A firm that rents out coil feeders, roll formers and winders needs a permanent-magnet AC servo motor for new machines and for exchange. Its motors run long shifts in dusty, oily shops, are lifted by crane and get replugged with every hire. A failed motor must cost the customer hours, not days. The firm's depots must be able to exchange the encoder and the power receptacle without soldering and without drawing the rotor.

The motors stand side by side, so nothing may project sideways past the flange. The drives are already in the fleet and hold the brake, stop and overload functions.

The maker is an electrical-machine works with moulding, grinding, press, machining, sheet-metal, welding, winding, hardening and paint shops. Castings, forgings, extrusions, springs, rubber and bearings come from regional suppliers. Its lathes take 300 mm, its presses run single-station dies, and shafts are made in house.

| Need | Target or limit |
|---|---|
| Output | 7.5 kW; 48 N m at 1,500 r/min; 111 N m peak; 3,000 r/min top |
| Drive | 200 V; 47 A rated, 115 A peak |
| Load on shaft end | 1,176 N radial at its middle, 490 N axial |
| Bearing life at that load, 1,500 r/min | 30,000 h |
| Flange | 176 square, pilot 114.3 h7, four 13.5 holes on 200 circle |
| Shaft end | 42 h6 for 96, projecting 113 in all, key 12 × 8 × 90, M16 centre thread |
| Receptacles | MS3102 32-17P (power), 20-29P (encoder) |
| Encoder | absolute, 17 bit, 5 V, RS-485 |
| Length behind flange face | 380 mm at most |
| Mass | 46 kg at most, lifted from one point |
| Surroundings | 40 °C air, IP65 except at the shaft |
| Mounting | aluminium plate, 550 × 520 × 30 |
| Volume | 3,000 a year |
| Works cost | €1,300 at most |

---

**What the ratings ask of the magnets and the shaft**

At 1,500 r/min, 7.5 kW is 48 N m. The drive's 47 A then asks for 1.02 N m/A. At 3,000 r/min that constant means 1.02 × 314 / √3 = 185 V between lines, which is close to the 200 V available, so I can't add turns to save current.

The shaft load sits 79 mm ahead of the front bearing's centre, and the bearings are 249 mm apart. The front bearing carries 1,176 × 328 / 249 = 1,550 N, plus about 70 N of rotor weight. The rear one carries 374 N from the shaft load.

**Fitting the torque into 380 mm**

The 176 flange leaves room for a stator 162 across. I choose a 94 mm bore and a 180 mm stack. The shear at the bore is 48 / (2π × 0.047² × 0.18) = 19 kPa rated and 44 kPa at peak. At the same shear, an 80 mm bore would need a 249 mm stack, and the motor would reach 409 mm behind the flange.

Distributed windings would overhang the stack by about 40 mm at each end. Coils wound on single teeth overhang by 12 mm. The difference would take the motor to about 396 mm, so there are twelve teeth with one coil each.

The rotor has eight poles. Twelve slots and eight poles cog 24 times a turn, or every 15 degrees. Two magnet rows set 7.5 degrees apart therefore oppose each other's main cogging. One rotor stamping serves both rows: its key tab lies 3.75 degrees off a pole, and the second row is turned over.

**A stator that can be wound cheaply**

Winding through narrow slots is slow, and twelve loose teeth a layer would mean 4,320 tooth pieces a motor. Instead, each layer has one star of teeth, joined by 1.1 mm bridges at the bore, and one yoke ring. Coils wound on bobbins slide on from outside, then the heated yoke slides over tapered keys. The bridges leak some flux, which I accept.

The stator and rotor use 1,080 sheets a motor. At over three million a year, compound dies serve the cost aim where laser cutting wouldn't. Each piece has its own strip because the presses are single-station. The sheet is 0.5 mm M400-50A with bonding varnish.

Each coil has 40 turns of 1.7 mm wire, four coils in parallel a phase. Current density is 11.75 / 2.27 = 5.2 A/mm². A coil's 345 g is 17 m of wire, so a phase has 0.032 ohm cold and about 0.047 hot. Copper loss is 3 × 47² × 0.047 = 310 W. I estimate the winding at 140 °C, still to be tested, so the bobbins are PPS-GF40 and the slot liners aramid paper.

**Keeping the magnets on**

Sixteen N45SH arcs are bonded to the core under a 0.5 mm glass-fibre wrap, leaving a 0.75 mm air gap. At 3,000 r/min each 96 g magnet pulls outward with 0.096 × 314² × 0.043 = 407 N. If the wrap alone held a row, it would see 8 × 407 / (2π × 0.5 × 89.5) = 12 MPa.

**Housing: mass against grip**

The housing holds about 1.5 million mm³ of metal: 4 kg in aluminium, 11 kg in iron. Iron would bring the motor to 48 kg, over the limit. An aluminium 6063-T6 extrusion needs little more than sawing, boring and drilling, which also suits the cost aim. Its corner recesses clear the mounting bolts.

Aluminium grows away from the steel stator. The loosest shrink fit is 0.20 mm, which is lost at 0.20 / (162 × 11 × 10⁻⁶) = 112 K above room temperature, or 132 °C. I estimate the housing at 116 °C.

The end brackets are sand-cast iron. An aluminium bearing seat would open as it warmed; iron grows almost with the bearing.

**Bearings and the path of the thrust**

Outward thrust is the worst case, because the rear bearing's 160 N wave washer adds to it. The front bearing's equivalent load is then 0.56 × 1,620 + 2 × 650 = 2.2 kN. A 6209, with a catalogue rating of about 33 kN, gives some 37,000 h at 1,500 r/min. The lighter 6009, at about 21 kN, gives roughly 10,000 h and fails.

Inward thrust passes from the shaft through a circlip to the inner ring, then from the outer ring to a steel retainer with four M6 screws. Outward thrust goes from the collar to the bracket's shoulder. The rear 6207 slides in its seat against a wave washer, so the shaft can grow.

**A 425 mm shaft on a 300 mm lathe**

A one-piece shaft would have to be turned outside. I split it behind the front bearing into two C45 blanks of 153 and 283 mm, piloted, welded and then ground as one. The core's keyway and the encoder's flat are both on the rear blank, so neither depends on alignment across the weld.

The weld is 6 mm deep in a 54 mm collar. It sees 87 N m of bending, or 87,000 / 9,800 = 9 MPa, and 6 MPa of shear at peak torque. The grinding relief between front bearing and collar is 44.4 mm across, round the 25 mm pilot bore. It sees 90,000 / 7,700 = 12 MPa in bending before any notch factor.

**An encoder the depot can change**

A bare disc and reading head would need setting against a shaft that moves. A closed unit with its own bearings costs more but goes on in one piece. A flat clocks it to the poles, and a slotted leaf spring stops its body from turning. Housing and shaft grow apart by about 260 × 11 × 10⁻⁶ × 96 = 0.27 mm, which the spring follows.

A 4 mm phenolic seat slows heat from the bracket into the die-cast cover. The harness has a plug and a loop, so the cover comes away with its receptacle.

**Power connection and seals**

The terminal box goes on top, since the sides must stay clear. It is die-cast; a fabricated box would need its posts and sealing rebate added separately. The stator's 8 mm² leads pass through a grommet to a 76 A socket. The lid carries the receptacle, its leads and a keyed plug. Earth goes to the bare housing through a metal spacer.

O-rings seal the brackets and the encoder seat, and closed-cell sponge the box and lid. Bonded seals lie under the retainer, eyebolt-seat, lid and power-receptacle screws. The lid and the encoder cover sit near 100 °C, about the limit of nitrile, so the receptacle gaskets and the bonded seals there are FKM. The shaft runs in an FKM lip seal at 7 m/s at top speed.

**Building and servicing it**

The wound, impregnated stator is shrunk into the housing. The rotor is built up with its front bracket, guided in from the front and closed by the rear bracket. Box, lid, encoder and eyebolt follow.

To change the power receptacle, a fitter opens the lid, pulls one plug, undoes the earth lug and fits a new lid assembly. To change the encoder, he removes the cover, one plug, a cap, the centre screw and two foot screws. The new encoder is then trimmed in the spring's slots, with current in the windings.

**Check against the brief**

- Torque, speed and current: to be tested. The 185 V at top speed leaves little voltage for torque there, which has to be worked out. The 115 A peak exceeds the continuous ratings of the lead plug (76 A) and the power receptacle (80 A), so the peak's duration and both parts' derating near 100 °C must be settled before release.
- Shaft load: not shown. The 12 MPa at the relief by the collar and 9 MPa at the weld reverse every turn, so fatigue at the relief's notch and the weld's root has to be worked out.
- Bearing life: met for fatigue with the shaft level, at about 37,000 h for the front bearing. With the shaft end pointing down, the rotor's weight brings the thrust to about 770 N. The thrust factor, rounded up to 2 above, is 1.85 there, so the load is 0.56 × 1,550 + 1.85 × 770 = 2.3 kN and the life about 33,000 h. Makers' lists differ, so the 6209 is ordered with a listed rating of 32 kN or more, which gives about 30,200 h. Only 3 N more thrust would use up that margin, so the rating ordered must rise to cover the wave washer's tolerance. Grease life is to be worked out from its maker's curves, then tested, as I expect 100 °C at the front and 114 °C at the rear.
- Flange, shaft end and receptacles: met, with pilot 114.3 h7, four 13.5 holes on 200, shaft 42 h6 × 96 projecting 113, key 12 × 8 × 90, M16 thread, MS3102A 32-17P and 20-29P. Nothing projects past the 176 mm width.
- Encoder type: met by the bought unit: 17 bit, 5 V, RS-485.
- Length: met, 340.5 mm of 380.
- Mass: met, 41 kg of 46, on an eyebolt rated for 150 kg.
- 40 °C air on the stated plate: to be tested. The encoder, estimated at 110 °C, is rated for 120 °C. The housing would burn a hand, and needs a hot-surface label that isn't in the model yet.
- IP65: to be tested.
- Depot exchange: met, without soldering or drawing the rotor. That a failure costs hours, not days, isn't shown until both exchanges and the swap of a whole motor are timed.
- Volume: to be tested in production; the dies, moulds and patterns are chosen for 3,000 a year.
- Works cost: not costed, which must be done against the €1,300 limit. The stampings, extruded housing and pre-wound coils serve it.

The weak spot is heat-related: the housing's grip has only 16 K in hand on my estimate. The torque it still holds at 116 °C has to be worked out, and the yoke's fit tightened if that is under 111 N m. The welded shaft adds operations in exchange for staying in house.

design.py (build123d, millimetres) builds the pieces and their assembly, and ends with product, the parts list, where each made piece names the folder of its shop programs. Its other words: bodies: what moves as one, the first standing still; joins: how the copies of a body hold; joints: a tree, each at 0 in the pose drawn; cables: drawn only; order: each copy with the way it comes from, and how far; show: about six seconds of the product at work; stands: false if it is held, hung or bolted down; mounted: what a wall, door or bench holds; in_place: wound, tied or threaded where it sits; carries: the load of its use; yearly: how many are made in a year; spec: the ratings, loads, sizes and flows of such a product; drives: what moves each axis; tools: tool points with their payload; tolerances: datums, sizes and fits that matter, by piece. Part 1 of 3:

FILE: design.py
"""AC servo motor, 176 mm frame: 7.5 kW, 48 N m, 200 V, absolute encoder, keyed shaft, oil seal, no brake."""
import math
from functools import cache

from build123d import *

# The motor's axis is x, and x = 0 is the flange face. A size named ..._AT is such an x; a height counts from the axis.
# Pieces that lie about the axis are built along their own z, with their y up.

PITCH = {3: 0.5, 4: 0.7, 5: 0.8, 6: 1, 8: 1.25, 10: 1.5, 16: 2}
TAP_DRILL = {3: 2.5, 4: 3.3, 5: 4.2, 6: 5, 8: 6.8, 10: 8.5, 16: 14}
CLEAR = {3: 3.4, 4: 4.5, 5: 5.5, 6: 6.6, 8: 9}
DRILL_POINT = 140
SAND_STOCK, SAND_DRAFT, DIE_STOCK = 2.5, 1.5, 0.5
GASKET_T, GASKET_GAP = 1, 0.8  # rubber under the receptacles: as cut, and as squeezed
FOAM_T, FOAM_GAP = 1.5, 1  # sponge under the box and the lid, squeezed until metal meets metal
FIBRE_T = 0.8  # jointing sheet under the eyebolt's seat

# Flange: the servo standard of 176 square, pilot 114.3 h7, 4 x 13.5 on a circle of 200
FLANGE, FLANGE_CORNERS, FLANGE_T = 176, 233, 24
AXIS_HEIGHT = FLANGE / 2
PILOT_D, PILOT_H, PILOT_FIT = 114.3, 3.2, 0.02
MOUNT_CIRCLE, MOUNT_HOLE, MOUNT_SPOT, MOUNT_SPOT_DEPTH = 200, 13.5, 26, 1.6  # spot faces to DIN 974-1, for M12 with an ISO 7089 washer
NOTCH_W, NOTCH_DEPTH = 18, 9.5

# Housing
HOUSING_AT, HOUSING_L, HOUSING_W, FLAT_W = 25, 260, 172, 116
TOP = HOUSING_W / 2
RECESS_CHAMFER, EDGE_R = 7, 2
GROOVES, GROOVE_W, GROOVE_DEPTH = (45, 48.5, 52), 1.4, 1
SERRATIONS, SERRATION_FIRST, SERRATION_PITCH, SERRATION_W, SERRATION_DEPTH = 12, 66.5, 1.5, 1, 0.4
EXTRUDED_BORE = 160
TIE_X, TIE_Y = 45.5, 78.5  # the M8 screws of both brackets
TIE_THREAD = 21
TIES = [(i * TIE_X, j * TIE_Y) for j in (1, -1) for i in (-1, 1)]
DOWEL, DOWEL_D, DOWEL_L, DOWEL_IN = (TIE_Y, TIE_X), 4, 10, 6  # clocks each bracket
DOWEL_SEAT, DOWEL_HOLE, DOWEL_HOLE_DEPTH = 3.98, 4.1, 4.5
SPIGOT_D, SPIGOT_L, SPIGOT_PLAY, SOCKET_L = 163, 7, 0.02, 8
SPIGOT_RING, SPIGOT_CORD, SPIGOT_GROOVE_D, SPIGOT_GROOVE_W, SPIGOT_GROOVE_FROM = 159.5, 2, 159.8, 2.65, 2
LEAD_AT, LEAD_OPENING = 261, 27

# Bearings and seal (bore, outside, width)
FRONT_BEARING, REAR_BEARING = (45, 85, 19), (35, 72, 17)
BEARING_FIT, FIXED_SEAT_PLAY, SLIDING_SEAT_PLAY = 0.005, 0.01, 0.02
SEAL, SEAL_DEPTH = (45, 62, 8), 8.5
WAVE_OD, WAVE_ID, WAVE_T, WAVE_HIGH, WAVE_FREE = 71.5, 61, 0.8, 3, 6
CIRCLIP_45 = dict(t=1.75, groove=42.5, slot=1.85, lug=6.7, back=4.7, hole=2.5, wide=5, gap=5.6)  # DIN 471

# Front bracket's inside and retainer
FRONT_END = HOUSING_AT + SPIGOT_L
FRONT_BEARING_END = FRONT_END + 0.2  # it stands proud of the hub, so that the retainer clamps it
FRONT_BEARING_AT = FRONT_BEARING_END - FRONT_BEARING[2]
FRONT_HUB_D, FRONT_POCKET_D, FRONT_POCKET_FLOOR, FRONT_RIB = 112, 150, 13, 8
CIRCLIP_ROOM_D, CIRCLIP_ROOM_L, FRONT_THROAT = 77, 4, 52
RETAINER_OD, RETAINER_ID, RETAINER_T, RETAINER_CIRCLE = 112, 77, 6.35, 98
RETAINER_SINK, RETAINER_SINK_DEPTH = 12, 7.5

# Bonded seals (lip's bore, ring's bore, outside), under every screw whose hole leads inside
BONDED_M6, BONDED_M4, BONDED_T, BONDED_LIP = (6.7, 8.25, 11), (4.5, 5.4, 7), 1, 0.15

# Rear bracket
REAR_AT = HOUSING_AT + HOUSING_L
REAR_T, REAR_PLATE_T, REAR_RECESS_R, REAR_SPOT, REAR_SPOT_FLOOR, REAR_PAD_D = 8, 7.5, 9, 18, 6, 102
BOSS_X, BOSS_D, BOSS_END, BOSS_NOSE_R = 73, 21, 27.5, 5.5
BOSS_THREAD = 15  # M10
REAR_HUB_D, REAR_HUB_L, REAR_WEB, REAR_RIM_D, REAR_THROAT = 86, 22, 4, 151, 30
REAR_BEARING_AT = REAR_AT - REAR_HUB_L

# Stator: 12 teeth, keyed into the yoke. The teeth of a layer hang together by bridges and its yoke is one ring
# The shop's dies give one piece a stroke, so yoke, teeth and rotor sheet each have a strip of their own and aren't nested
SLOTS, STATOR_AT, STACK_L, SHEET = 12, 53, 180, 0.5
LAYERS = round(STACK_L / SHEET)
STATOR_END = STATOR_AT + STACK_L
STATOR_OD, STATOR_BORE = 162, 94
SHRINK_FIT = 0.24  # the aluminium housing stays tight on the yoke when hot
TOOTH_W, BRIDGE, BRIDGE_ANGLE, SHOE_TOP, TOOTH_TOP = 14, 1.1, 2.5, 50.4, 71.8
TOOTH_KEY_W, TOOTH_KEY_H, TOOTH_KEY_TAPER, TOOTH_PLAY = 9, 3, 20, 0.05
YOKE_GROOVE_W, YOKE_GROOVE_DEPTH = 6, 1.5
BOBBIN_WALL, BOBBIN_END_WALL, BOBBIN_FLANGE, BOBBIN_GAP, BOBBIN_END, BOBBIN_DRAFT = 1, 2.2, 1.4, 0.35, 12.5, 0.6
BOBBIN_PLAY, BOBBIN_END_PLAY, BOBBIN_HEADROOM = 0.15, 0.6, 0.2  # at each flank of the tooth, at each end of the stack, and under the yoke
BOBBIN_FOOT = SHOE_TOP + 0.1
POLE_AT = STATOR_AT + STACK_L / 2 + BOBBIN_END_PLAY - 0.05  # each bobbin is pushed against the stack's front sheet, so all its end play lies at the rear
BOBBIN_H = TOOTH_TOP - BOBBIN_HEADROOM - BOBBIN_FOOT
COIL_END, COIL_GAP = 11.7, 0.55  # 40 turns of one 1.7 mm wire, laid by a layer winder as 10, 9, 10, 7 and 4; drawn as one solid
LINER_T, LINER_R, LINER_WING, LINER_FOOT, LINER_GAP = 0.25, 0.3, 6, 49.5, 0.06  # aramid paper on both sides of each coil
LINER_L = STACK_L + 2 * BOBBIN_END

# Rotor: 8 poles in two rows, 7.5 degrees apart
POLES, SKEW, CORE_OD, CORE_BORE, CORE_FIT = 8, 7.5, 80, 50, 0.03
CORE_KEY_W, CORE_KEY_DEPTH, CORE_KEY_PLAY, CORE_RIB_W, CORE_RIB_H = 8, 2.5, 0.1, 1.4, 0.8
MAGNET_H, MAGNET_EDGE, MAGNET_SPAN, MAGNET_GLUE, MAGNET_END_PLAY = 5.7, 1.9, 42.6, 0.05, 0.25
MAGNET_L = STACK_L / 2 - 2 * MAGNET_END_PLAY
WRAP_ID, WRAP_T = CORE_OD + 2 * (MAGNET_GLUE + MAGNET_H), 0.5
RING_OD, RING_T, RING_FIT, RING_HOLES, RING_HOLE, RING_CIRCLE = 90, 6.35, 0.06, 12, 7, 70

# Shaft: end 42 h6 x 113, key 12 x 8 x 90 (DIN 6885), centre thread M16 x 32
SHAFT_D, SHAFT_OUT, SHAFT_FIT = 42, 113, 0.01
SHAFT_END_L, SHAFT_THREAD, SHAFT_CENTRE_D = 96, 32, 18
KEY_W, KEY_H, KEY_L, KEY_DEPTH, KEY_FIT, KEY_TURN = 12, 8, 90, 5, 0.03, -3
KEY_AT = SHAFT_END_L / 2 - SHAFT_OUT
SEAL_LAND_D, SEAL_LEAD, COLLAR_D, REAR_SHOULDER_D, NECK_D = 44.95, (0.2, 0.75), 54, 44, 26
COLLAR_END, CORE_SEAT_END = STATOR_AT - RING_T, STATOR_END + 9
TAIL_D, TAIL_AT, TAIL_END, TAIL_PLAY, TAIL_THREAD, TAIL_FLAT, TAIL_FLAT_L = 12, 298, 312, 0.02, 13, 5, 7
RELIEF_W, RELIEF_DEPTH = 2, 0.3
HARD_ZONE = (SHAFT_END_L - SHAFT_OUT - RELIEF_W, SEAL_DEPTH - PILOT_H)  # from the hub's shoulder to the seal's back
# The shaft is longer than the lathe's bed: two blanks are welded at the collar, then hardened and ground as one between centres
JOINT_AT, JOINT_D, JOINT_L, JOINT_PLAY, WELD_DEPTH, WELD_BEVEL = 39.5, 25, 10, 0.05, 6, 30  # the pilot, and the groove for the weld
# Keyways: width, floor, and the centres of both ends; the core's runs out at the rear
DRIVE_KEYWAY = (KEY_W - KEY_FIT, SHAFT_D / 2 - KEY_DEPTH, KEY_AT - (KEY_L - KEY_W) / 2, KEY_AT + (KEY_L - KEY_W) / 2)
CORE_KEYWAY = (CORE_KEY_W, CORE_BORE / 2 - CORE_KEY_DEPTH, STATOR_AT - 0.2, CORE_SEAT_END + CORE_KEY_W)

# Encoder seat and cover
SEAT_AT, SEAT_T = REAR_AT + REAR_T, 4
COVER_AT, COVER_L, COVER_OD, COVER_DRAFT = SEAT_AT + SEAT_T, 43.5, 79, 1
COVER_FLANGE_D, COVER_FLANGE_T, SHOULDER_W, SHOULDER_TOP = 86, 6, 62, 46
COVER_SCREWS, EAR_R = [(i * 36, j * 27) for j in (1, -1) for i in (-1, 1)], 6
PAD_W, PAD_TOP, PAD_DRAFT = 41, 60, 0.7
COVER_WALL, COVER_THREAD, PAD_OPENING, PAD_BOSS_R, PAD_THREAD, PAD_RELIEF = 3, 7.5, 33, 3.4, 8, 4.5
SEAT_BORE, SEAT_PLAY, SEAT_PILOT_L, SEAT_REGISTER = 24, 0.3, 3, 2
SEAT_RING, SEAT_CORD, SEAT_GROOVE_W, SEAT_GROOVE_DEPTH = 76, 1.5, 2.1, 1.15

# Encoder: a closed unit with its own preloaded bearings, on a spring that stops it from turning
SPRING_T, SPRING_RISE, SPRING_W, SPRING_LEG, SPRING_TIP, SPRING_R = 0.3, 4, 12, 25.7, 34.2, 1.2
SPRING_RING, SPRING_HOLE, SPRING_EAR_W, SPRING_EAR_Y, SPRING_FOOT_X, SPRING_SLOT = 48, 40, 7, 15.5, 30.5, 7.5
SPRING_TURN, SPRING_THREAD = 45, 7
ENCODER_AT, ENCODER_D, ENCODER_L, ENCODER_LAND_D, ENCODER_LAND_H = COVER_AT + SPRING_RISE, 48, 23, 38.5, 1
HUB_D, HUB_NOSE, HUB_END, HUB_RACE, HUB_PLAY = 17, 1.5, 317, (22, 2, 13), 0.05  # the race: diameter, start and end
WELL_D, CAP_D, CAP_T, CAP_L = 8, 11, 0.8, 2.5  # the hub's screw lies in a well, under a cap
HARNESS_AT, HARNESS_PITCH, HARNESS_W, HARNESS_T, HARNESS_L, HARNESS_FLOOR = 321, 2, 14.3, 3.4, 7, 18.5  # the encoder's plug, seven ways

# Terminal box and lid
BOX_AT, BOX_L, BOX_W, BOX_H, BOX_R, BOX_DRAFT = 233.5, 107, 78, 69, 4, 2
BOX_FOOT = TOP + FOAM_GAP
BOX_WALL, BOX_RIM, BOX_REBATE, BOX_CORE_DRAFT, LID_BOSS_R, LID_THREAD = 3, 4, 2.6, 1.2, 3.8, 10
STOP_D = 10  # a washer in the sponge at each of the box's screws
BOX_SCREWS = [(i * 37, j * 27) for i in (-1, 1) for j in (-1, 1)]
EARTH_SCREW, EARTH_HOLE, SPACER_D, SPACER_L = (24.5, 26), 11, 10, 10  # the lug's spacer stands on the bare housing
LID_SCREW_X, LID_SCREW_Y = 48, 33.3
LID_T = 2.28  # stock sheet
LID_SCREWS = [(i * LID_SCREW_X, j * LID_SCREW_Y) for i in (-1, 1) for j in (-1, 1)]
LID_UNDER = BOX_FOOT + BOX_H
GROMMET_HOLE, GROMMET_BORE, GROMMET_OD, GROMMET_LIP, CLINCH_HOLE = 20, 15, 25, 2, 5.4
LUG_T, LUG_W, LUG_L, LUG_TUBE, LUG_BARREL = 1.7, 10, 19, 7, 8.5
BOND_LUG_T, BOND_LUG_W, BOND_LUG_REACH, BOND_LUG_TUBE, BOND_LUG_BARREL, BOND_LUG_TURN = 1, 8, 8.5, 5.5, 10, 15  # earths the lid
LOCK_WASHER_T, SMALL_LOCK_WASHER_T, CLINCH_H = 1.2, 0.9, 2  # DIN 127, M5 and M4
SERRATED_D = 8  # DIN 6798 A, M4: in the power gasket at each screw, biting into shell and lid

# The stator's leads end in a socket on the box's floor, and the receptacle's leads in its keyed plug
LEAD_SOCKET_AT, LEAD_PITCH, LEAD_SOCKET_L, LEAD_SOCKET_W, LEAD_SOCKET_H, LEAD_SOCKET_PORT = 221, 10.16, 22, 33, 26, 18
LEAD_PLUG_L, LEAD_PLUG_H, LEAD_PLUG_DECK, LEAD_PLUG_NOSE, LEAD_PLUG_PORT = 16, 25, 7, 5, 11
LEAD_SOCKET_SCREWS, LEAD_SOCKET_THREAD, SINK_M3 = [(LEAD_SOCKET_L / 2, side * LEAD_PITCH) for side in (-1, 1)], 6, 6.72

# Receptacles to MIL-DTL-5015: MS3102 32-17P (thread 2 inch) and 20-29P (thread 1 1/4 inch)
COUPLING_PITCH = 25.4 / 18
POWER_AT, POWER_BASE = 248.5, LID_UNDER + LID_T + GASKET_GAP
# Each shell's key points to the rear, and the contacts are lettered clockwise from it, seen on the pins
POWER = dict(flange=57, t=3.2, r=5, holes=44.45, hole=4.5, d=50.8, bore=46.5, high=24, lead=2, back_d=44.5, back=8, face=7.5, pin=5.7, tip=22.5, cup_d=7, cup=20,
             gasket=59, gasket_r=2, gasket_hole=SERRATED_D + 0.4)
POWER_CONTACTS = {letter: (10.3, -45 - 90 * k) for k, letter in enumerate("ABCD")}  # radius, angle from the key
SIGNAL_AT, SIGNAL_BASE = 320.5, PAD_TOP + GASKET_GAP
SIGNAL = dict(flange=38, t=2.4, r=4, holes=29.36, hole=3.2, d=31.75, bore=28.5, high=18, lead=1, back_d=27, back=6, face=8, pin=1.6, tip=16, cup_d=2.2, cup=11,
              gasket=39.6, gasket_r=4, gasket_hole=3.2)
SIGNAL_CONTACTS = {letter: (8.6, -30 * k) for k, letter in enumerate("ABCDEFGHJKLM")} | {letter: (4.2, -66 * k) for k, letter in enumerate("STNPR", -2)}

# Eyebolt M10 (JIS B 1168), its seat, and the nameplate
EYE_AT, EYE_TURN, EYE_OUTER, EYE_INNER, EYE_COLLAR, EYE_COLLAR_H, EYE_SHANK = 144.5, 118, 41, 25, 20, 7, 18
EYE_SEAT_L, EYE_SEAT_W, EYE_SEAT_H, EYE_SEAT_R, EYE_SINK, EYE_SINK_DEPTH = 30, 87, 18.5, 4, 12, 11
EYE_FOOT = TOP + FIBRE_T
EYE_SCREWS = [(i * 8, j * 35.5) for i in (-1, 1) for j in (-1, 1)]
PLATE_AT, PLATE_L, PLATE_W, PLATE_T = 76, 50, 37, 0.2

# Limits of the fits, under and over the size as drawn
JOURNAL_LIMITS = (0.002 - BEARING_FIT, 0.013 - BEARING_FIT)  # 45 k5 and 35 k5
FIXED_SEAT_LIMITS = (-FIXED_SEAT_PLAY, 0.022 - FIXED_SEAT_PLAY)  # 85 H6
SLIDING_SEAT_LIMITS = (0.01 - SLIDING_SEAT_PLAY, 0.04 - SLIDING_SEAT_PLAY)  # 72 G7
SHAFT_END_LIMITS = (SHAFT_FIT - 0.016, SHAFT_FIT)  # 42 h6
PILOT_LIMITS = (PILOT_FIT - 0.035, PILOT_FIT)  # 114.3 h7
SPIGOT_LIMITS, RING_BORE_LIMITS = (-0.03, 0), (-0.015, 0.01)
YOKE_LIMITS, CORE_BORE_LIMITS = (-0.02, 0.1), (-0.07, 0.01)  # the scatter of the dies lies on the tight side

UP = (Align.CENTER, Align.CENTER, Align.MIN)
DOWN = (Align.CENTER, Align.CENTER, Align.MAX)
FLIP = Rot(180, 0, 0)


def polar(r, degrees):
    return r * math.cos(math.radians(degrees)), r * math.sin(math.radians(degrees))


def around(d, count, first=0):
    return [polar(d / 2, first + 360 * k / count) for k in range(count)]


def square(side):
    return [(i * side / 2, j * side / 2) for i in (-1, 1) for j in (-1, 1)]


def pin_places(contacts):
    return [polar(*place) for place in contacts.values()]


def turned(points, degrees):
    c, s = polar(1, degrees)
    return [(x * c - y * s, x * s + y * c) for x, y in points]


def lean(depth, degrees):
    return depth * math.tan(math.radians(degrees))


def profile(points, rounded=(), radius=0):
    """A half section (radius, z) to revolve about z; the corners listed in rounded get the radius."""
    with BuildSketch(Plane.XZ) as half:
        with BuildLine():
            Polyline(*points, close=True)
        make_face()
        if rounded:
            fillet([v for v in half.vertices() if any(math.dist((v.X, v.Y), points[k]) < 1e-6 for k in rounded)], radius)
    return half.sketch


def point_length(d):
    return lean(d / 2, 90 - DRILL_POINT / 2)


def drill_depth(d, thread):
    return thread + 3 * PITCH[d]


def drilled(d, depth):
    """What a drill takes out, from z = 0 down."""
    with BuildPart() as hole:
        revolve(profile([(0, 0), (d / 2, 0), (d / 2, -depth), (0, -depth - point_length(d))]), Axis.Z)
    return hole.part


def tapped(d, thread):
    """A blind coarse thread, from z = 0 down."""
    with BuildPart() as hole:
        add(drilled(TAP_DRILL[d], drill_depth(d, thread)))
        Cylinder(d / 2, thread, align=DOWN)
    return hole.part


def spring_feet():
    return around(2 * SPRING_FOOT_X, 2, SPRING_TURN)


def spring_ears():
    return around(2 * SPRING_EAR_Y, 2, SPRING_TURN + 90)


def cross_points(grow=0):
    """The square of the body, less the four recesses that clear the mounting bolts."""
    w, a = HOUSING_W / 2 + grow, FLAT_W / 2 + grow
    quarter = [(w, a), (a + RECESS_CHAMFER, a), (a, a + RECESS_CHAMFER), (a, w)]
    return [p for k in range(4) for p in turned(quarter, 90 * k)]


# ---------------------------------------------------------------- housing


@cache
def housing_section():
    with BuildSketch() as section:
        Polygon(*cross_points(), align=None)
        fillet([v for v in section.vertices() if max(abs(v.X), abs(v.Y)) > TOP - 0.1], EDGE_R)
        with PolarLocations(TOP, 4):
            with Locations(*[(0, side * y) for y in GROOVES for side in (-1, 1)]):
                RectangleRounded(2 * GROOVE_DEPTH, GROOVE_W, 0.4, mode=Mode.SUBTRACT)
        with PolarLocations(FLAT_W / 2, 4):
            with Locations(*[(0, side * (SERRATION_FIRST + k * SERRATION_PITCH)) for k in range(SERRATIONS) for side in (-1, 1)]):
                Polygon((-SERRATION_DEPTH, 0), (0, -SERRATION_W / 2), (0, SERRATION_W / 2), align=None, mode=Mode.SUBTRACT)
        Circle(EXTRUDED_BORE / 2, mode=Mode.SUBTRACT)
    return section.sketch


def socket_profile():
    """The seat of a bracket's spigot, from the housing's end inward, with a lead-in for the O-ring."""
    return [(SPIGOT_D / 2 + 0.55, 0), (SPIGOT_D / 2, 1.5), (SPIGOT_D / 2, SOCKET_L)]


def stator_seat_profile():
    r = STATOR_OD / 2
    return [*socket_profile()[:-1], (SPIGOT_D / 2, SOCKET_L - 0.5), (r, SOCKET_L + 1), (r, STATOR_END - HOUSING_AT)]


def top_holes():
    """The tapped holes in the top flat: thread, x and y in the product."""
    return [(6, EYE_AT + x, y) for x, y in EYE_SCREWS] + [(5, BOX_AT + x, y) for x, y in (*BOX_SCREWS, EARTH_SCREW)]


def make_housing():
    with BuildPart() as housing:
        extrude(housing_section(), HOUSING_L)
        revolve(profile([(0, 0), *stator_seat_profile(), (0, STATOR_END - HOUSING_AT)]), Axis.Z, mode=Mode.SUBTRACT)
        revolve(profile([(r, HOUSING_L - z) for r, z in [(0, 0), *socket_profile(), (0, SOCKET_L)]]), Axis.Z, mode=Mode.SUBTRACT)
        for z, way in ((0, FLIP), (HOUSING_L, Rot())):
            with Locations(*[Pos(x, y, z) * way for x, y in TIES]):
                add(tapped(8, TIE_THREAD), mode=Mode.SUBTRACT)
            with Locations(Pos(*DOWEL, z) * way):
                add(drilled(DOWEL_SEAT, DOWEL_IN + 2), mode=Mode.SUBTRACT)
        for d, x, y in [*top_holes(), (LEAD_OPENING, LEAD_AT, 0)]:
            with Locations(Location((y, TOP, x - HOUSING_AT), (-90, 0, 0))):
                Cylinder(d / 2, TOP / 2, align=DOWN, mode=Mode.SUBTRACT)
    return housing.part


# ---------------------------------------------------------------- brackets


def spigot_profile():
    """A bracket's spigot from its root to its end, with the lead-in."""
    r = (SPIGOT_D - SPIGOT_PLAY) / 2
    return [(r, 0), (r, SPIGOT_L - 1), (r - 0.6, SPIGOT_L)]


def spigot_groove(root, way):
    a, b = root + way * SPIGOT_GROOVE_FROM, root + way * (SPIGOT_GROOVE_FROM + SPIGOT_GROOVE_W)
    return [(SPIGOT_GROOVE_D / 2, a), (SPIGOT_D, a), (SPIGOT_D, b), (SPIGOT_GROOVE_D / 2, b)]


def front_bore_profile():
    r, z = (FRONT_BEARING[1] + FIXED_SEAT_PLAY) / 2, FRONT_BEARING_AT
    return [(r + 0.6, FRONT_END), (r, FRONT_END - 1), (r, z), (CIRCLIP_ROOM_D / 2, z), (CIRCLIP_ROOM_D / 2, z - CIRCLIP_ROOM_L),
            (FRONT_THROAT / 2, z - CIRCLIP_ROOM_L), (FRONT_THROAT / 2, 0)]


def seal_bore_profile():
    r = SEAL[1] / 2
    return [(r + 0.4, -PILOT_H), (r, 1 - PILOT_H), (r, SEAL_DEPTH - PILOT_H)]


def pilot_profile():
    r = (PILOT_D - PILOT_FIT) / 2
    return [(r - 0.5, -PILOT_H), (r, 0.5 - PILOT_H), (r, 0)]


@cache
def front_casting():
    """The front bracket as it leaves the sand; it parts in the middle of the flange."""
    top, collar = FRONT_END + SAND_STOCK, HOUSING_AT + SAND_STOCK
    with BuildPart() as casting:
        with BuildSketch(Plane.XY.offset(FLANGE_T / 2)) as flange:
            Rectangle(FLANGE, FLANGE)
            Circle(FLANGE_CORNERS / 2, mode=Mode.INTERSECT)
            fillet(flange.vertices(), 6)
        extrude(flange.sketch, FLANGE_T / 2, taper=SAND_DRAFT)
        fillet(casting.faces().sort_by(Axis.Z)[-1].edges(), 1)
        extrude(flange.sketch, FLANGE_T / 2 + SAND_STOCK, dir=(0, 0, -1), taper=SAND_DRAFT)
        with BuildSketch(Plane.XY.offset(FLANGE_T)) as seat:
            Polygon(*cross_points(0.4), align=None)
            fillet(seat.vertices(), EDGE_R)
        extrude(seat.sketch, collar - FLANGE_T, taper=SAND_DRAFT)
        spigot, pilot, nose = SPIGOT_D / 2 + SAND_STOCK, PILOT_D / 2 + SAND_STOCK, -PILOT_H - SAND_STOCK
        bore, seal = FRONT_BEARING[1] / 2 - SAND_STOCK, SEAL[1] / 2 - SAND_STOCK
        revolve(profile([(0, nose), (pilot - 0.2, nose), (pilot, -SAND_STOCK), (spigot, collar), (spigot - 0.3, top), (0, top)]), Axis.Z)
        revolve(profile([(0, top), (bore, top), (bore - 1, FRONT_BEARING_AT + SAND_STOCK), (0, FRONT_BEARING_AT + SAND_STOCK)], [2], 3), Axis.Z, mode=Mode.SUBTRACT)
        revolve(profile([(0, nose), (seal, nose), (seal - 0.5, 0), (0, 0)], [2], 3), Axis.Z, mode=Mode.SUBTRACT)
        with BuildPart(mode=Mode.SUBTRACT) as pockets:  # four pockets leave ribs from the hub to the rim
            with BuildSketch(Plane.XY.offset(top)) as mouths:
                Circle(FRONT_POCKET_D / 2)
                Circle(FRONT_HUB_D / 2, mode=Mode.SUBTRACT)
                with PolarLocations(0, 2, 45, 180):
                    Rectangle(FLANGE, FRONT_RIB, mode=Mode.SUBTRACT)
                fillet(mouths.vertices(), 5)
            extrude(amount=top - FRONT_POCKET_FLOOR, dir=(0, 0, -1), taper=2)
            fillet(pockets.edges().group_by(Axis.Z)[0], 3)
    return casting.part


def make_front_bracket():
    far = FLANGE_CORNERS
    with BuildPart() as bracket:
        add(front_casting())
        spigot = [(r, HOUSING_AT + z) for r, z in spigot_profile()]
        revolve(profile([(far, HOUSING_AT), *spigot, *front_bore_profile(), (0, 0), (0, far), (far, far)]), Axis.Z, mode=Mode.SUBTRACT)
        revolve(profile(spigot_groove(HOUSING_AT, 1)), Axis.Z, mode=Mode.SUBTRACT)
        revolve(profile([(0, SEAL_DEPTH - PILOT_H), *seal_bore_profile()[::-1], *pilot_profile(), (far, 0), (far, -far), (0, -far)]), Axis.Z, mode=Mode.SUBTRACT)
        with Locations(*around(MOUNT_CIRCLE, 4, 45)):
            Cylinder(MOUNT_HOLE / 2, FLANGE_T, align=UP, mode=Mode.SUBTRACT)
            with Locations((0, 0, FLANGE_T - MOUNT_SPOT_DEPTH)):
                Cylinder(MOUNT_SPOT / 2, FLANGE_T, align=UP, mode=Mode.SUBTRACT)
        with BuildSketch():  # the heads of the M8 screws lie in notches that open to the edge
            with Locations(*[(x, y + math.copysign(NOTCH_W, y)) for x, y in TIES]):
                SlotCenterToCenter(2 * NOTCH_W, NOTCH_W, rotation=90)
        extrude(amount=NOTCH_DEPTH, mode=Mode.SUBTRACT)
        with Locations(*TIES):
            Cylinder(CLEAR[8] / 2, HOUSING_AT, align=UP, mode=Mode.SUBTRACT)
        with Locations(*[(x, y, -PILOT_H) for x, y in around(RETAINER_CIRCLE, 4, 45)]):
            Cylinder(CLEAR[6] / 2, PILOT_H + FRONT_END, align=UP, mode=Mode.SUBTRACT)
            Cylinder(RETAINER_SINK / 2, RETAINER_SINK_DEPTH, align=UP, mode=Mode.SUBTRACT)
        with Locations((*DOWEL, HOUSING_AT)):
            add(drilled(DOWEL_HOLE, DOWEL_HOLE_DEPTH), mode=Mode.SUBTRACT)
    return bracket.part


def make_retainer():
    with BuildPart() as retainer:
        with BuildSketch():
            Circle(RETAINER_OD / 2)
            Circle(RETAINER_ID / 2, mode=Mode.SUBTRACT)
            with Locations(*around(RETAINER_CIRCLE, 4, 45)):
                Circle(6 / 2, mode=Mode.SUBTRACT)
        extrude(amount=RETAINER_T)
    return retainer.part


def rear_bore_profile():
    r, floor = (REAR_BEARING[1] + SLIDING_SEAT_PLAY) / 2, REAR_BEARING[2] + WAVE_HIGH - REAR_HUB_L
    return [(r + 0.6, -REAR_HUB_L), (r, 1 - REAR_HUB_L), (r, floor), (REAR_THROAT / 2, floor), (REAR_THROAT / 2, REAR_T + 2 * SAND_STOCK)]


@cache
def rear_casting():
    """The rear bracket as it leaves the sand; it parts at the plate's inner face."""
    rim, end = -SPIGOT_L - SAND_STOCK, -REAR_HUB_L - SAND_STOCK
    spigot, bore, floor = SPIGOT_D / 2 + SAND_STOCK, REAR_BEARING[1] / 2 - SAND_STOCK, rear_bore_profile()[2][1] - SAND_STOCK
    with BuildPart() as casting:
        with BuildSketch() as plate:
            Rectangle(HOUSING_W + 0.6, FLAT_W + 1.2)
            Rectangle(FLAT_W + 1.2, HOUSING_W + 0.6)
            fillet([v for v in plate.vertices() if max(abs(v.X), abs(v.Y)) < TOP], REAR_RECESS_R)
            fillet([v for v in plate.vertices() if max(abs(v.X), abs(v.Y)) > TOP], 1.5)
        extrude(plate.sketch, REAR_PLATE_T, taper=SAND_DRAFT)
        fillet(casting.faces().sort_by(Axis.Z)[-1].edges(), 0.8)
        extrude(plate.sketch, -SAND_STOCK, taper=SAND_DRAFT)
        with Locations((0, 0, REAR_PLATE_T)):
            Cone(REAR_PAD_D / 2, REAR_PAD_D / 2 - 0.5, REAR_T + SAND_STOCK - REAR_PLATE_T, align=UP)
            with Locations((-BOSS_X, 0), (BOSS_X, 0)):
                Cone(BOSS_D / 2 + 0.3, BOSS_D / 2 - 0.3, BOSS_END + SAND_STOCK - REAR_PLATE_T, align=UP)
        fillet([e for e in casting.edges().filter_by(GeomType.CIRCLE) if abs(e.radius - BOSS_D / 2 - 0.3) < 0.01], 1.5)
        fillet(casting.edges().group_by(Axis.Z)[-1], BOSS_NOSE_R)
        revolve(profile([(0, -SAND_STOCK), (spigot, -SAND_STOCK), (spigot - 0.3, rim), (REAR_RIM_D / 2, rim), (REAR_RIM_D / 2 - 0.3, -REAR_WEB),
                         (REAR_HUB_D / 2 + 0.7, -REAR_WEB), (REAR_HUB_D / 2, end), (bore, end), (bore - 0.8, floor), (0, floor)], [4, 5, 8], 3), Axis.Z)
    return casting.part


def make_rear_bracket():
    far, rim = FLANGE_CORNERS, REAR_RIM_D / 2 - 2
    with BuildPart() as bracket:
        add(rear_casting())
        spigot = [(r, -z) for r, z in spigot_profile()]
        revolve(profile([(far, 0), *spigot, (rim, -SPIGOT_L), (rim, -REAR_HUB_L), *rear_bore_profile(), (0, REAR_T + 2 * SAND_STOCK), (0, -far), (far, -far)]), Axis.Z, mode=Mode.SUBTRACT)
        revolve(profile(spigot_groove(0, -1)), Axis.Z, mode=Mode.SUBTRACT)
        with Locations((0, 0, REAR_T)):
            Cylinder(REAR_PAD_D / 2 + 1, SAND_STOCK, align=UP, mode=Mode.SUBTRACT)
            with Locations(*COVER_SCREWS):
                add(tapped(4, COVER_THREAD), mode=Mode.SUBTRACT)
            with Locations(*spring_feet()):
                add(tapped(3, SPRING_THREAD), mode=Mode.SUBTRACT)
        with Locations((-BOSS_X, 0, BOSS_END), (BOSS_X, 0, BOSS_END)):
            Cylinder(BOSS_D, SAND_STOCK, align=UP, mode=Mode.SUBTRACT)
            add(tapped(10, BOSS_THREAD), mode=Mode.SUBTRACT)
        with Locations(*TIES):
            Cylinder(CLEAR[8] / 2, REAR_T, align=UP, mode=Mode.SUBTRACT)
            with Locations((0, 0, REAR_SPOT_FLOOR)):
                Cylinder(REAR_SPOT / 2, REAR_T, align=UP, mode=Mode.SUBTRACT)
        with Locations(Pos(*DOWEL) * FLIP):
            add(drilled(DOWEL_HOLE, DOWEL_HOLE_DEPTH), mode=Mode.SUBTRACT)
    return bracket.part


# ---------------------------------------------------------------- stator


def tooth_key_points(play=0):
    """The key at a tooth's outer end, along +x, from its shoulder on the -y side round to the other. It tapers, so a yoke that is heated opens on every face."""
    w = TOOTH_KEY_W / 2 + play * math.tan(math.radians(45 - TOOTH_KEY_TAPER / 2))
    half = [(TOOTH_TOP + play, w), (TOOTH_TOP + TOOTH_KEY_H + play, w - lean(TOOTH_KEY_H, TOOTH_KEY_TAPER))]
    return [(x, -y) for x, y in half] + half[::-1]


def tooth_star_points():
    flank = [polar(STATOR_BORE / 2 + BRIDGE, (360 / SLOTS - BRIDGE_ANGLE) / 2), (SHOE_TOP, TOOTH_W / 2), (TOOTH_TOP, TOOTH_W / 2)]
    tooth = [(x, -y) for x, y in flank] + tooth_key_points() + flank[::-1]
    return [p for k in range(SLOTS) for p in turned(tooth, 360 / SLOTS * k)]


def yoke_hole_points():
    r = TOOTH_TOP + TOOTH_PLAY  # at 150 C the yoke slides on with 0.16 over the teeth and 0.09 at the flanks; resin fills the play
    side = [*tooth_key_points(TOOTH_PLAY), (r, lean(r, 180 / SLOTS))]
    return [p for k in range(SLOTS) for p in turned(side, 360 / SLOTS * k)]


def make_tooth_lamination():
    with BuildPart() as lamination:
        with BuildSketch():
            Polygon(*tooth_star_points(), align=None)
            Circle(STATOR_BORE / 2, mode=Mode.SUBTRACT)
        extrude(amount=SHEET)
    return lamination.part


def make_yoke_lamination():
    with BuildPart() as lamination:
        with BuildSketch():
            Circle((STATOR_OD + SHRINK_FIT) / 2)
            Polygon(*yoke_hole_points(), align=None, mode=Mode.SUBTRACT)
            with PolarLocations(STATOR_OD / 2, SLOTS):  # the assembly fixtures clock the yoke by these grooves
                RectangleRounded(2 * YOKE_GROOVE_DEPTH, YOKE_GROOVE_W, 0.4, mode=Mode.SUBTRACT)
        extrude(amount=SHEET)
    return lamination.part


def sector_width(z, gap):
    """The room across one tooth's sector, z above the bobbin's foot."""
    return 2 * (lean(BOBBIN_FOOT + z, 180 / SLOTS) - gap)


def sleeve_size():
    """The bobbin's outside between its flanges: width, length, corner radius."""
    wall = BOBBIN_WALL + lean(BOBBIN_H, BOBBIN_DRAFT) / 2
    return TOOTH_W + 2 * (BOBBIN_PLAY + wall), STACK_L + 2 * (BOBBIN_END_PLAY + BOBBIN_END_WALL), 2


@cache
def bobbin_passage():
    with BuildPart() as passage:
        with BuildSketch(Plane.XY.offset(BOBBIN_H)):
            Rectangle(TOOTH_W + 2 * BOBBIN_PLAY, STACK_L + 2 * BOBBIN_END_PLAY)
        extrude(amount=-BOBBIN_H, taper=-BOBBIN_DRAFT)
    return passage.part


@cache
def make_bobbin():
    near, far = sector_width(0, BOBBIN_GAP) / 2, sector_width(BOBBIN_H, BOBBIN_GAP) / 2
    low, high, slope = BOBBIN_FLANGE, BOBBIN_H - BOBBIN_FLANGE, lean(far, BOBBIN_DRAFT)
    with BuildPart() as bobbin:
        with BuildSketch():
            RectangleRounded(*sleeve_size())
        extrude(amount=BOBBIN_H)
        for z, width in ((0, sector_width(low, BOBBIN_GAP + 0.1)), (high, sector_width(high, BOBBIN_GAP))):  # each flange is wider than the coil on its face
            with BuildSketch(Plane.XY.offset(z)):
                RectangleRounded(width, STACK_L + 2 * BOBBIN_END, 5)
            extrude(amount=BOBBIN_FLANGE)
        with BuildSketch(Plane.XZ):  # both flanges thin toward their edges and keep within the sector, and the sleeve's ends follow them
            rim = [(near, lean(near, BOBBIN_DRAFT)), (far, BOBBIN_H - slope)]
            Polygon((0, 0), *rim, (0, BOBBIN_H), *[(-x, z) for x, z in rim[::-1]], align=None)
        extrude(amount=STACK_L, both=True, mode=Mode.INTERSECT)
        with BuildPart(mode=Mode.SUBTRACT):
            with BuildSketch(Plane.XZ):
                Polygon((0, low), (far, low - slope), (far, high + slope), (0, high), (-far, high + slope), (-far, low - slope), align=None)
            extrude(amount=STACK_L, both=True)
            with BuildSketch():
                RectangleRounded(*sleeve_size())
            extrude(amount=BOBBIN_H, mode=Mode.SUBTRACT)
        add(bobbin_passage(), mode=Mode.SUBTRACT)
    return bobbin.part


def liner_line():
    """The middle of the paper, across the bobbin and above its foot: the wing's edge, the fold, and the stem's edge."""
    gap = (LINER_GAP + LINER_T / 2) / math.cos(math.pi / SLOTS)
    top, foot = BOBBIN_H - 0.1 + LINER_T / 2, LINER_FOOT - BOBBIN_FOOT
    fold = sector_width(top, gap) / 2
    return [(fold - LINER_WING, top), (fold, top), (sector_width(foot, gap) / 2, foot)]


def make_slot_liner():
    """Its stem parts the coil from the next phase, and its wing lies between the bobbin and the yoke: 7 mm of creepage from the wire to the iron."""
    with BuildPart() as liner:
        with BuildSketch(Plane.XZ):
            with BuildLine():
                FilletPolyline(*liner_line(), radius=LINER_R + LINER_T / 2)
            trace(line_width=LINER_T)
        extrude(amount=LINER_L / 2, both=True)
    return liner.part


def make_coil():
    with BuildPart() as coil:
        for z in (BOBBIN_FLANGE, BOBBIN_H - BOBBIN_FLANGE):
            with BuildSketch(Plane.XY.offset(z)):
                RectangleRounded(sector_width(z, COIL_GAP), STACK_L + 2 * COIL_END, 6)
        loft(ruled=True)
        with BuildSketch():
            RectangleRounded(*sleeve_size())
        extrude(amount=BOBBIN_H, mode=Mode.SUBTRACT)
    return coil.part


# ---------------------------------------------------------------- rotor


def shaft_steps():
    """Diameter, start and end of each step that is ground to size."""
    return [(SHAFT_D - SHAFT_FIT, -SHAFT_OUT, SHAFT_END_L - SHAFT_OUT),
            (SEAL_LAND_D, SHAFT_END_L - SHAFT_OUT, FRONT_BEARING_AT - CIRCLIP_45["slot"]),
            (FRONT_BEARING[0] + BEARING_FIT, FRONT_BEARING_AT, FRONT_BEARING_END)]


def weld_bevel(way):
    """One flank of the weld's groove, from its root outward."""
    return [(COLLAR_D / 2 - WELD_DEPTH, JOINT_AT), (COLLAR_D / 2, JOINT_AT + way * lean(WELD_DEPTH, WELD_BEVEL))]


def shaft_profile(stock=0):
    """From the drive end up to the collar; stock is left on what is ground."""
    end, land, front = [(d / 2 + stock, a, b) for d, a, b in shaft_steps()]
    lead = SEAL_LEAD[0] + stock, SEAL_LEAD[1] * (1 + stock / SEAL_LEAD[0])
    return [(end[0] - 1 - stock, end[1]), (end[0], end[1] + 1 + stock), (end[0], end[2]),
            (land[0] - lead[0], land[1]), (land[0], land[1] + lead[1]),  # the hub's square shoulder, and the seal's lead-in behind it
            (land[0], land[2]), (front[0], front[1]), (front[0], front[2]), (COLLAR_D / 2 - 0.5, front[2]), (COLLAR_D / 2, front[2] + 0.5)]


def shaft_bore_profile():
    r = JOINT_D / 2
    return [(r + 0.8, JOINT_AT), (r, JOINT_AT - 0.8), (r, JOINT_AT - JOINT_L - 0.3)]


def shaft_grooves():
    """Floor diameter, start and width of the circlip's groove and of the relief at each shoulder."""
    return [relief(SHAFT_D, SHAFT_END_L - SHAFT_OUT - RELIEF_W), (CIRCLIP_45["groove"], FRONT_BEARING_AT - CIRCLIP_45["slot"], CIRCLIP_45["slot"]),
            relief(FRONT_BEARING[0], FRONT_BEARING_END - RELIEF_W)]


def core_shaft_steps():
    return [(CORE_BORE + CORE_FIT, COLLAR_END, CORE_SEAT_END),
            (REAR_BEARING[0] + BEARING_FIT, REAR_BEARING_AT, REAR_BEARING_AT + REAR_BEARING[2] + 1),
            (TAIL_D - TAIL_PLAY, TAIL_AT, TAIL_END)]


def core_shaft_profile(stock=0):
    """From the pilot up to the collar, and from there to the encoder's tail."""
    core, rear, tail = [(d / 2 + stock, a, b) for d, a, b in core_shaft_steps()]
    pilot, collar, shoulder = (JOINT_D - JOINT_PLAY) / 2, COLLAR_D / 2, REAR_SHOULDER_D / 2
    front = [(pilot - 0.8, JOINT_AT - JOINT_L), (pilot, JOINT_AT - JOINT_L + 0.8), (pilot, JOINT_AT), *weld_bevel(1)]
    return front, [(collar, core[1] - 0.5), (collar - 0.5, core[1]), (core[0], core[1]), (core[0], core[2] - 2 - stock / 0.3), (core[0] - 0.6 - stock, core[2]),
                   (shoulder, core[2]), (shoulder, rear[1] - 0.5), (shoulder - 0.5, rear[1]), (rear[0], rear[1]), (rear[0], rear[2] - 1 - stock / 0.6), (rear[0] - 0.6 - stock, rear[2]),
                   (NECK_D / 2, rear[2]), (TAIL_D / 2 + 2, tail[1]), (tail[0], tail[1]), (tail[0], tail[2] - 0.4 - stock), (tail[0] - 0.4 - stock, tail[2])]


def core_shaft_grooves():
    return [relief(CORE_BORE, COLLAR_END), relief(REAR_BEARING[0], REAR_BEARING_AT), relief(TAIL_D, TAIL_AT)]


def relief(d, start):
    return d - 2 * RELIEF_DEPTH, start, RELIEF_W


def groove_cut(d, start, width):
    return profile([(d / 2, start), (d, start), (d, start + width), (d / 2, start + width)])


def keyway_cut(width, floor, start, end):
    with BuildPart() as keyway:
        with BuildSketch(Plane.ZX.offset(floor)):
            with Locations(((start + end) / 2, 0)):
                SlotCenterToCenter(end - start, width)
        extrude(amount=KEY_H)
    return keyway.part


def make_shaft():
    bore = shaft_bore_profile()
    with BuildPart() as shaft:
        revolve(profile([(0, -SHAFT_OUT), *shaft_profile(), *weld_bevel(-1)[::-1], *bore, (0, bore[-1][1])]), Axis.Z)
        for groove in shaft_grooves():
            revolve(groove_cut(*groove), Axis.Z, mode=Mode.SUBTRACT)
        add(keyway_cut(*DRIVE_KEYWAY), mode=Mode.SUBTRACT)
        with Locations(Pos(0, 0, -SHAFT_OUT) * FLIP):
            add(tapped(16, SHAFT_THREAD), mode=Mode.SUBTRACT)
            Cone(SHAFT_CENTRE_D / 2 - 2, SHAFT_CENTRE_D / 2, 2, align=DOWN, mode=Mode.SUBTRACT)  # the seat of the tailstock's centre
    return shaft.part


def make_core_shaft():
    """It has the core's keyway and, in line with it, the flat that clocks the encoder to the poles."""
    front, back = core_shaft_profile()
    with BuildPart() as shaft:
        revolve(profile([(0, JOINT_AT - JOINT_L), *front, *back, (0, TAIL_END)]), Axis.Z)
        for groove in core_shaft_grooves():
            revolve(groove_cut(*groove), Axis.Z, mode=Mode.SUBTRACT)
        add(keyway_cut(*CORE_KEYWAY), mode=Mode.SUBTRACT)
        with Locations((0, TAIL_FLAT, TAIL_END)):
            Box(TAIL_D, TAIL_D, TAIL_FLAT_L, align=(Align.CENTER, Align.MIN, Align.MAX), mode=Mode.SUBTRACT)
        with Locations((0, 0, TAIL_END)):
            add(tapped(4, TAIL_THREAD), mode=Mode.SUBTRACT)
    return shaft.part


@cache
def rotor_section():
    """The tab lies half the skew off a pole, so the row that is turned over stands the whole skew further on."""
    with BuildSketch() as section:
        Circle(CORE_OD / 2)
        with PolarLocations(CORE_OD / 2, POLES, 90 + SKEW / 2 + 180 / POLES):  # ribs between the magnets
            RectangleRounded(2 * CORE_RIB_H, CORE_RIB_W, 0.3)
        Circle(CORE_BORE / 2, mode=Mode.SUBTRACT)
        with Locations((0, CORE_BORE / 2)):
            RectangleRounded(CORE_KEY_W - CORE_KEY_PLAY, 2 * (CORE_KEY_DEPTH - 0.3), 0.4)
    return section.sketch


def make_rotor_lamination():
    with BuildPart() as lamination:
        extrude(rotor_section(), SHEET)
    return lamination.part


def make_magnet():
    r, half = CORE_OD / 2 + MAGNET_GLUE, MAGNET_SPAN / 2
    with BuildPart() as magnet:
        with BuildSketch():
            with BuildLine():
                ThreePointArc(polar(r, -half), (r, 0), polar(r, half))
                Line(polar(r, half), polar(r + MAGNET_EDGE, half))
                ThreePointArc(polar(r + MAGNET_EDGE, half), (r + MAGNET_H, 0), polar(r + MAGNET_EDGE, -half))
                Line(polar(r + MAGNET_EDGE, -half), polar(r, -half))
            make_face()
        extrude(amount=MAGNET_L)
    return magnet.part


def ring_bore_profile():
    r = (CORE_BORE + CORE_FIT - RING_FIT) / 2
    return [(r + 0.5, RING_T), (r, RING_T - 0.5), (r, 0)]


def make_balance_ring():
    with BuildPart() as ring:
        revolve(profile([*ring_bore_profile(), (RING_OD / 2, 0), (RING_OD / 2, RING_T)]), Axis.Z)
        with PolarLocations(RING_CIRCLE / 2, RING_HOLES):  # for balancing putty
            Cylinder(RING_HOLE / 2, RING_T, align=UP, mode=Mode.SUBTRACT)
    return ring.part


# ---------------------------------------------------------------- terminal box, eyebolt seat, nameplate


def box_mouth():
    """The opening of the box, between the four corner posts."""
    with BuildSketch() as mouth:
        Rectangle(BOX_L - 2 * BOX_RIM, BOX_W - 2 * BOX_RIM)
        with Locations(*[(x + math.copysign(LID_BOSS_R, x), y + math.copysign(LID_BOSS_R, y)) for x, y in LID_SCREWS]):
            RectangleRounded(4 * LID_BOSS_R, 4 * LID_BOSS_R, 2.8, mode=Mode.SUBTRACT)
        fillet([v for v in mouth.vertices() if abs(v.X) > BOX_L / 2 - BOX_RIM - 0.01 or abs(v.Y) > BOX_W / 2 - BOX_RIM - 0.01], 2.45)
    return mouth.sketch


def box_lip_size():
    """The lip that the lid bears on; the sponge lies in the rebate round it."""
    return BOX_L - 2 * BOX_REBATE, BOX_W - 2 * BOX_REBATE, BOX_R - BOX_REBATE


def box_foot_size():
    less = lean(BOX_H, BOX_DRAFT)
    return BOX_L - 2 * less, BOX_W - 2 * less, BOX_R - less


@cache
def box_room():
    """What the die's core forms."""
    with BuildPart() as room:
        extrude(Plane.XY.offset(BOX_H + DIE_STOCK) * box_mouth(), BOX_H + DIE_STOCK - BOX_WALL, dir=(0, 0, -1), taper=BOX_CORE_DRAFT)
        fillet(room.edges().group_by(Axis.Z)[0], 0.9)
    return room.part


@cache
def box_casting():
    with BuildPart() as casting:
        with BuildSketch(Plane.XY.offset(BOX_H + DIE_STOCK)):
            RectangleRounded(BOX_L, BOX_W, BOX_R)
        extrude(amount=-BOX_H - 2 * DIE_STOCK, taper=BOX_DRAFT)
        add(box_room(), mode=Mode.SUBTRACT)
    return casting.part


def lead_socket_screws():
    return [(LEAD_SOCKET_AT - BOX_AT + x, y) for x, y in LEAD_SOCKET_SCREWS]

def make_terminal_box():
    with BuildPart() as box:
        add(box_casting())
        Box(2 * BOX_L, 2 * BOX_W, BOX_H, align=UP, mode=Mode.INTERSECT)
        with BuildSketch(Plane.XY.offset(BOX_H)):
            Rectangle(2 * BOX_L, 2 * BOX_W)
            RectangleRounded(*box_lip_size(), mode=Mode.SUBTRACT)
        extrude(amount=-FOAM_GAP, mode=Mode.SUBTRACT)
        with Locations(*BOX_SCREWS):
            Cylinder(CLEAR[5] / 2, BOX_WALL + 1, align=UP, mode=Mode.SUBTRACT)
        with Locations(EARTH_SCREW):
            Cylinder(EARTH_HOLE / 2, BOX_WALL + 1, align=UP, mode=Mode.SUBTRACT)
        with Locations((LEAD_AT - BOX_AT, 0)):
            Cylinder(GROMMET_HOLE / 2, BOX_WALL + 1, align=UP, mode=Mode.SUBTRACT)
        with Locations(*lead_socket_screws()):
            Cylinder(CLEAR[3] / 2, BOX_WALL + 1, align=UP, mode=Mode.SUBTRACT)
            Cone(SINK_M3 / 2, 0, SINK_M3 / 2, align=UP, mode=Mode.SUBTRACT)
        with Locations(*[(x, y, BOX_H) for x, y in LID_SCREWS]):
            add(tapped(4, LID_THREAD), mode=Mode.SUBTRACT)
    return box.part


def make_lid():
    with BuildPart() as lid:
        with BuildSketch():
            RectangleRounded(BOX_L, BOX_W, BOX_R)
            with Locations(*LID_SCREWS):
                Circle(CLEAR[4] / 2, mode=Mode.SUBTRACT)
            with Locations((POWER_AT - BOX_AT, 0)):
                Circle(POWER["back_d"] / 2 + 0.25, mode=Mode.SUBTRACT)
                with Locations(*square(POWER["holes"])):
                    Circle(CLINCH_HOLE / 2, mode=Mode.SUBTRACT)
        extrude(amount=LID_T)
    return lid.part


def make_lid_gasket():
    with BuildPart() as gasket:
        with BuildSketch():
            RectangleRounded(BOX_L - 0.2, BOX_W - 0.2, BOX_R)
            RectangleRounded(*box_lip_size(), mode=Mode.SUBTRACT)
        extrude(amount=FOAM_T)
    return gasket.part


def make_box_gasket():
    with BuildPart() as gasket:
        with BuildSketch():
            RectangleRounded(*[round(size) for size in box_foot_size()])
            with Locations(*BOX_SCREWS, EARTH_SCREW):
                Circle(STOP_D / 2, mode=Mode.SUBTRACT)
            with Locations((LEAD_AT - BOX_AT, 0)):
                Circle(LEAD_OPENING / 2, mode=Mode.SUBTRACT)
        extrude(amount=FOAM_T)
    return gasket.part


def receptacle_gasket(size):
    with BuildPart() as gasket:
        with BuildSketch():
            RectangleRounded(size["gasket"], size["gasket"], size["gasket_r"])
            Circle(size["back_d"] / 2 + 0.25, mode=Mode.SUBTRACT)
            with Locations(*square(size["holes"])):
                Circle(size["gasket_hole"] / 2, mode=Mode.SUBTRACT)
        extrude(amount=GASKET_T)
    return gasket.part


def make_power_gasket():
    return receptacle_gasket(POWER)


def make_signal_gasket():
    return receptacle_gasket(SIGNAL)


def make_eyebolt_seat():
    with BuildPart() as seat:
        with BuildSketch():
            RectangleRounded(EYE_SEAT_L, EYE_SEAT_W, EYE_SEAT_R)
            Circle(10 / 2, mode=Mode.SUBTRACT)
            with Locations(*EYE_SCREWS):
                Circle(CLEAR[6] / 2, mode=Mode.SUBTRACT)
        extrude(amount=EYE_SEAT_H)
        with Locations(*[(x, y, EYE_SEAT_H) for x, y in EYE_SCREWS]):
            Cylinder(EYE_SINK / 2, EYE_SINK_DEPTH, align=DOWN, mode=Mode.SUBTRACT)
    return seat.part


def make_seat_gasket():
    with BuildPart() as gasket:
        with BuildSketch():
            RectangleRounded(EYE_SEAT_L + 0.6, EYE_SEAT_W + 0.6, EYE_SEAT_R)
            with Locations(*EYE_SCREWS):
                Circle(CLEAR[6] / 2, mode=Mode.SUBTRACT)
        extrude(amount=FIBRE_T)
    return gasket.part


def make_nameplate():
    with BuildPart() as plate:
        with BuildSketch():
            RectangleRounded(PLATE_L, PLATE_W, 1)
        extrude(amount=PLATE_T)
    return plate.part


# ---------------------------------------------------------------- encoder


@cache
def cover_outline():
    with BuildSketch() as outline:
        Circle(COVER_FLANGE_D / 2)
        with Locations((0, SHOULDER_TOP / 2)):
            RectangleRounded(SHOULDER_W, SHOULDER_TOP, 2)
        with Locations(*[Pos(x, y) * Rot(0, 0, 180 * (x > 0)) for x, y in COVER_SCREWS]):
            Circle(EAR_R)
        fillet([v for v in outline.vertices() if 1 < abs(v.Y) < SHOULDER_TOP - 3], 1.5)
    return outline.sketch


@cache
def make_encoder_seat():
    register, groove = COVER_OD / 2 - COVER_WALL - SEAT_PLAY / 2, (SEAT_RING + SEAT_CORD) / 2
    with BuildPart() as seat:
        extrude(cover_outline(), SEAT_T, taper=1.5)
        Cylinder((REAR_THROAT - SEAT_PLAY) / 2, SEAT_PILOT_L, align=DOWN)
        revolve(profile([(register - 1.45, SEAT_T), (register, SEAT_T), (register - 0.05, SEAT_T + SEAT_REGISTER - 0.4), (register - 0.4, SEAT_T + SEAT_REGISTER),
                         (register - 1.4, SEAT_T + SEAT_REGISTER)]), Axis.Z)
        for z in (0, SEAT_T - SEAT_GROOVE_DEPTH):
            with BuildSketch(Plane.XY.offset(z)):
                Circle(groove + SEAT_GROOVE_W / 2)
                Circle(groove - SEAT_GROOVE_W / 2, mode=Mode.SUBTRACT)
            extrude(amount=SEAT_GROOVE_DEPTH, mode=Mode.SUBTRACT)
        Cone(SEAT_BORE / 2, SEAT_BORE / 2 + 0.1, SEAT_T, align=UP, mode=Mode.SUBTRACT)
        Cone(SEAT_BORE / 2 + 0.1, SEAT_BORE / 2, SEAT_PILOT_L, align=DOWN, mode=Mode.SUBTRACT)
        for d, places in ((4, COVER_SCREWS), (3, spring_feet())):
            with Locations(*places):
                Cone(CLEAR[d] / 2, CLEAR[d] / 2 + 0.1, SEAT_T, align=UP, mode=Mode.SUBTRACT)
    return seat.part


@cache
def cover_room():
    """What the die's core forms."""
    r, end = COVER_OD / 2 - COVER_WALL, COVER_L - COVER_WALL
    with BuildPart() as room:
        revolve(profile([(0, -DIE_STOCK), (r, -DIE_STOCK), (r - lean(end, COVER_DRAFT + 0.5), end), (0, end)], [2], 1.5), Axis.Z)
    return room.part


@cache
def pad_relief():
    """The core also thins the pad's front wall, outside the O-ring."""
    with BuildPart() as pocket:
        with BuildSketch(Plane.XY.offset(-DIE_STOCK)) as mouth:
            Rectangle(PAD_W - 2 * COVER_WALL, PAD_TOP - COVER_WALL, align=(Align.CENTER, Align.MIN))
            Circle(SEAT_RING / 2 + 3.5, mode=Mode.SUBTRACT)
            fillet(mouth.vertices(), 2)
        extrude(amount=PAD_RELIEF + DIE_STOCK, taper=4)
        fillet(pocket.edges().group_by(Axis.Z)[-1], 1)
    return pocket.part


@cache
def pad_room():
    """What the die's slide forms: the way from the receptacle into the cup, between four screw posts."""
    with BuildPart() as room:
        with BuildSketch(Plane.ZX.offset(PAD_TOP + 2)) as mouth:
            with Locations((SIGNAL_AT - COVER_AT, 0)):
                Rectangle(PAD_OPENING, PAD_OPENING)
                with Locations(*square(SIGNAL["holes"] + 2 * PAD_BOSS_R)):
                    RectangleRounded(4 * PAD_BOSS_R, 4 * PAD_BOSS_R, PAD_BOSS_R, mode=Mode.SUBTRACT)
            fillet([v for v in mouth.vertices() if max(abs(v.X - SIGNAL_AT + COVER_AT), abs(v.Y)) > PAD_OPENING / 2 - 0.01], 1.5)
        extrude(amount=-PAD_TOP / 2 - 4, taper=1.3)
    return room.part


@cache
def cover_casting():
    r = COVER_OD / 2
    with BuildPart() as casting:
        extrude(Plane.XY.offset(-DIE_STOCK) * cover_outline(), COVER_FLANGE_T + DIE_STOCK, taper=2)
        revolve(profile([(0, 0), (r, 0), (r - lean(COVER_L, COVER_DRAFT), COVER_L), (0, COVER_L)], [2], 1.5), Axis.Z)
        with BuildSketch(Plane.XY.offset(-DIE_STOCK)):
            with Locations((0, PAD_TOP + 2 * DIE_STOCK)):
                RectangleRounded(PAD_W, PAD_TOP, 1.2, align=(Align.CENTER, Align.MAX))
        extrude(amount=COVER_L + DIE_STOCK, taper=PAD_DRAFT)
        add(cover_room(), mode=Mode.SUBTRACT)
        add([pad_room(), pad_relief()], mode=Mode.SUBTRACT)
    return casting.part


def make_encoder_cover():
    with BuildPart() as cover:
        add(cover_casting())
        with Locations((0, PAD_TOP)):
            Box(2 * COVER_OD, 2 * COVER_OD, 2 * COVER_L, align=(Align.CENTER, Align.MAX, Align.MIN), mode=Mode.INTERSECT)
        with Locations(*COVER_SCREWS):
            Cylinder(CLEAR[4] / 2, COVER_FLANGE_T, align=UP, mode=Mode.SUBTRACT)
        with Locations(*[Location((x, PAD_TOP, SIGNAL_AT - COVER_AT + z), (-90, 0, 0)) for x, z in square(SIGNAL["holes"])]):
            add(tapped(3, PAD_THREAD), mode=Mode.SUBTRACT)
    return cover.part


def spring_window():
    """The inside of the ring, less its two ears, with their holes."""
    with BuildSketch() as window:
        Circle(SPRING_HOLE / 2)
        with Locations((0, -SPRING_EAR_Y - SPRING_EAR_W), (0, SPRING_EAR_Y + SPRING_EAR_W)):
            SlotCenterToCenter(2 * SPRING_EAR_W, SPRING_EAR_W, rotation=90, mode=Mode.SUBTRACT)
        fillet([v for v in window.vertices() if abs(v.Y) > SPRING_EAR_Y + 1], 1)
        with Locations((0, -SPRING_EAR_Y), (0, SPRING_EAR_Y)):
            Circle(CLEAR[3] / 2)
    return window.sketch
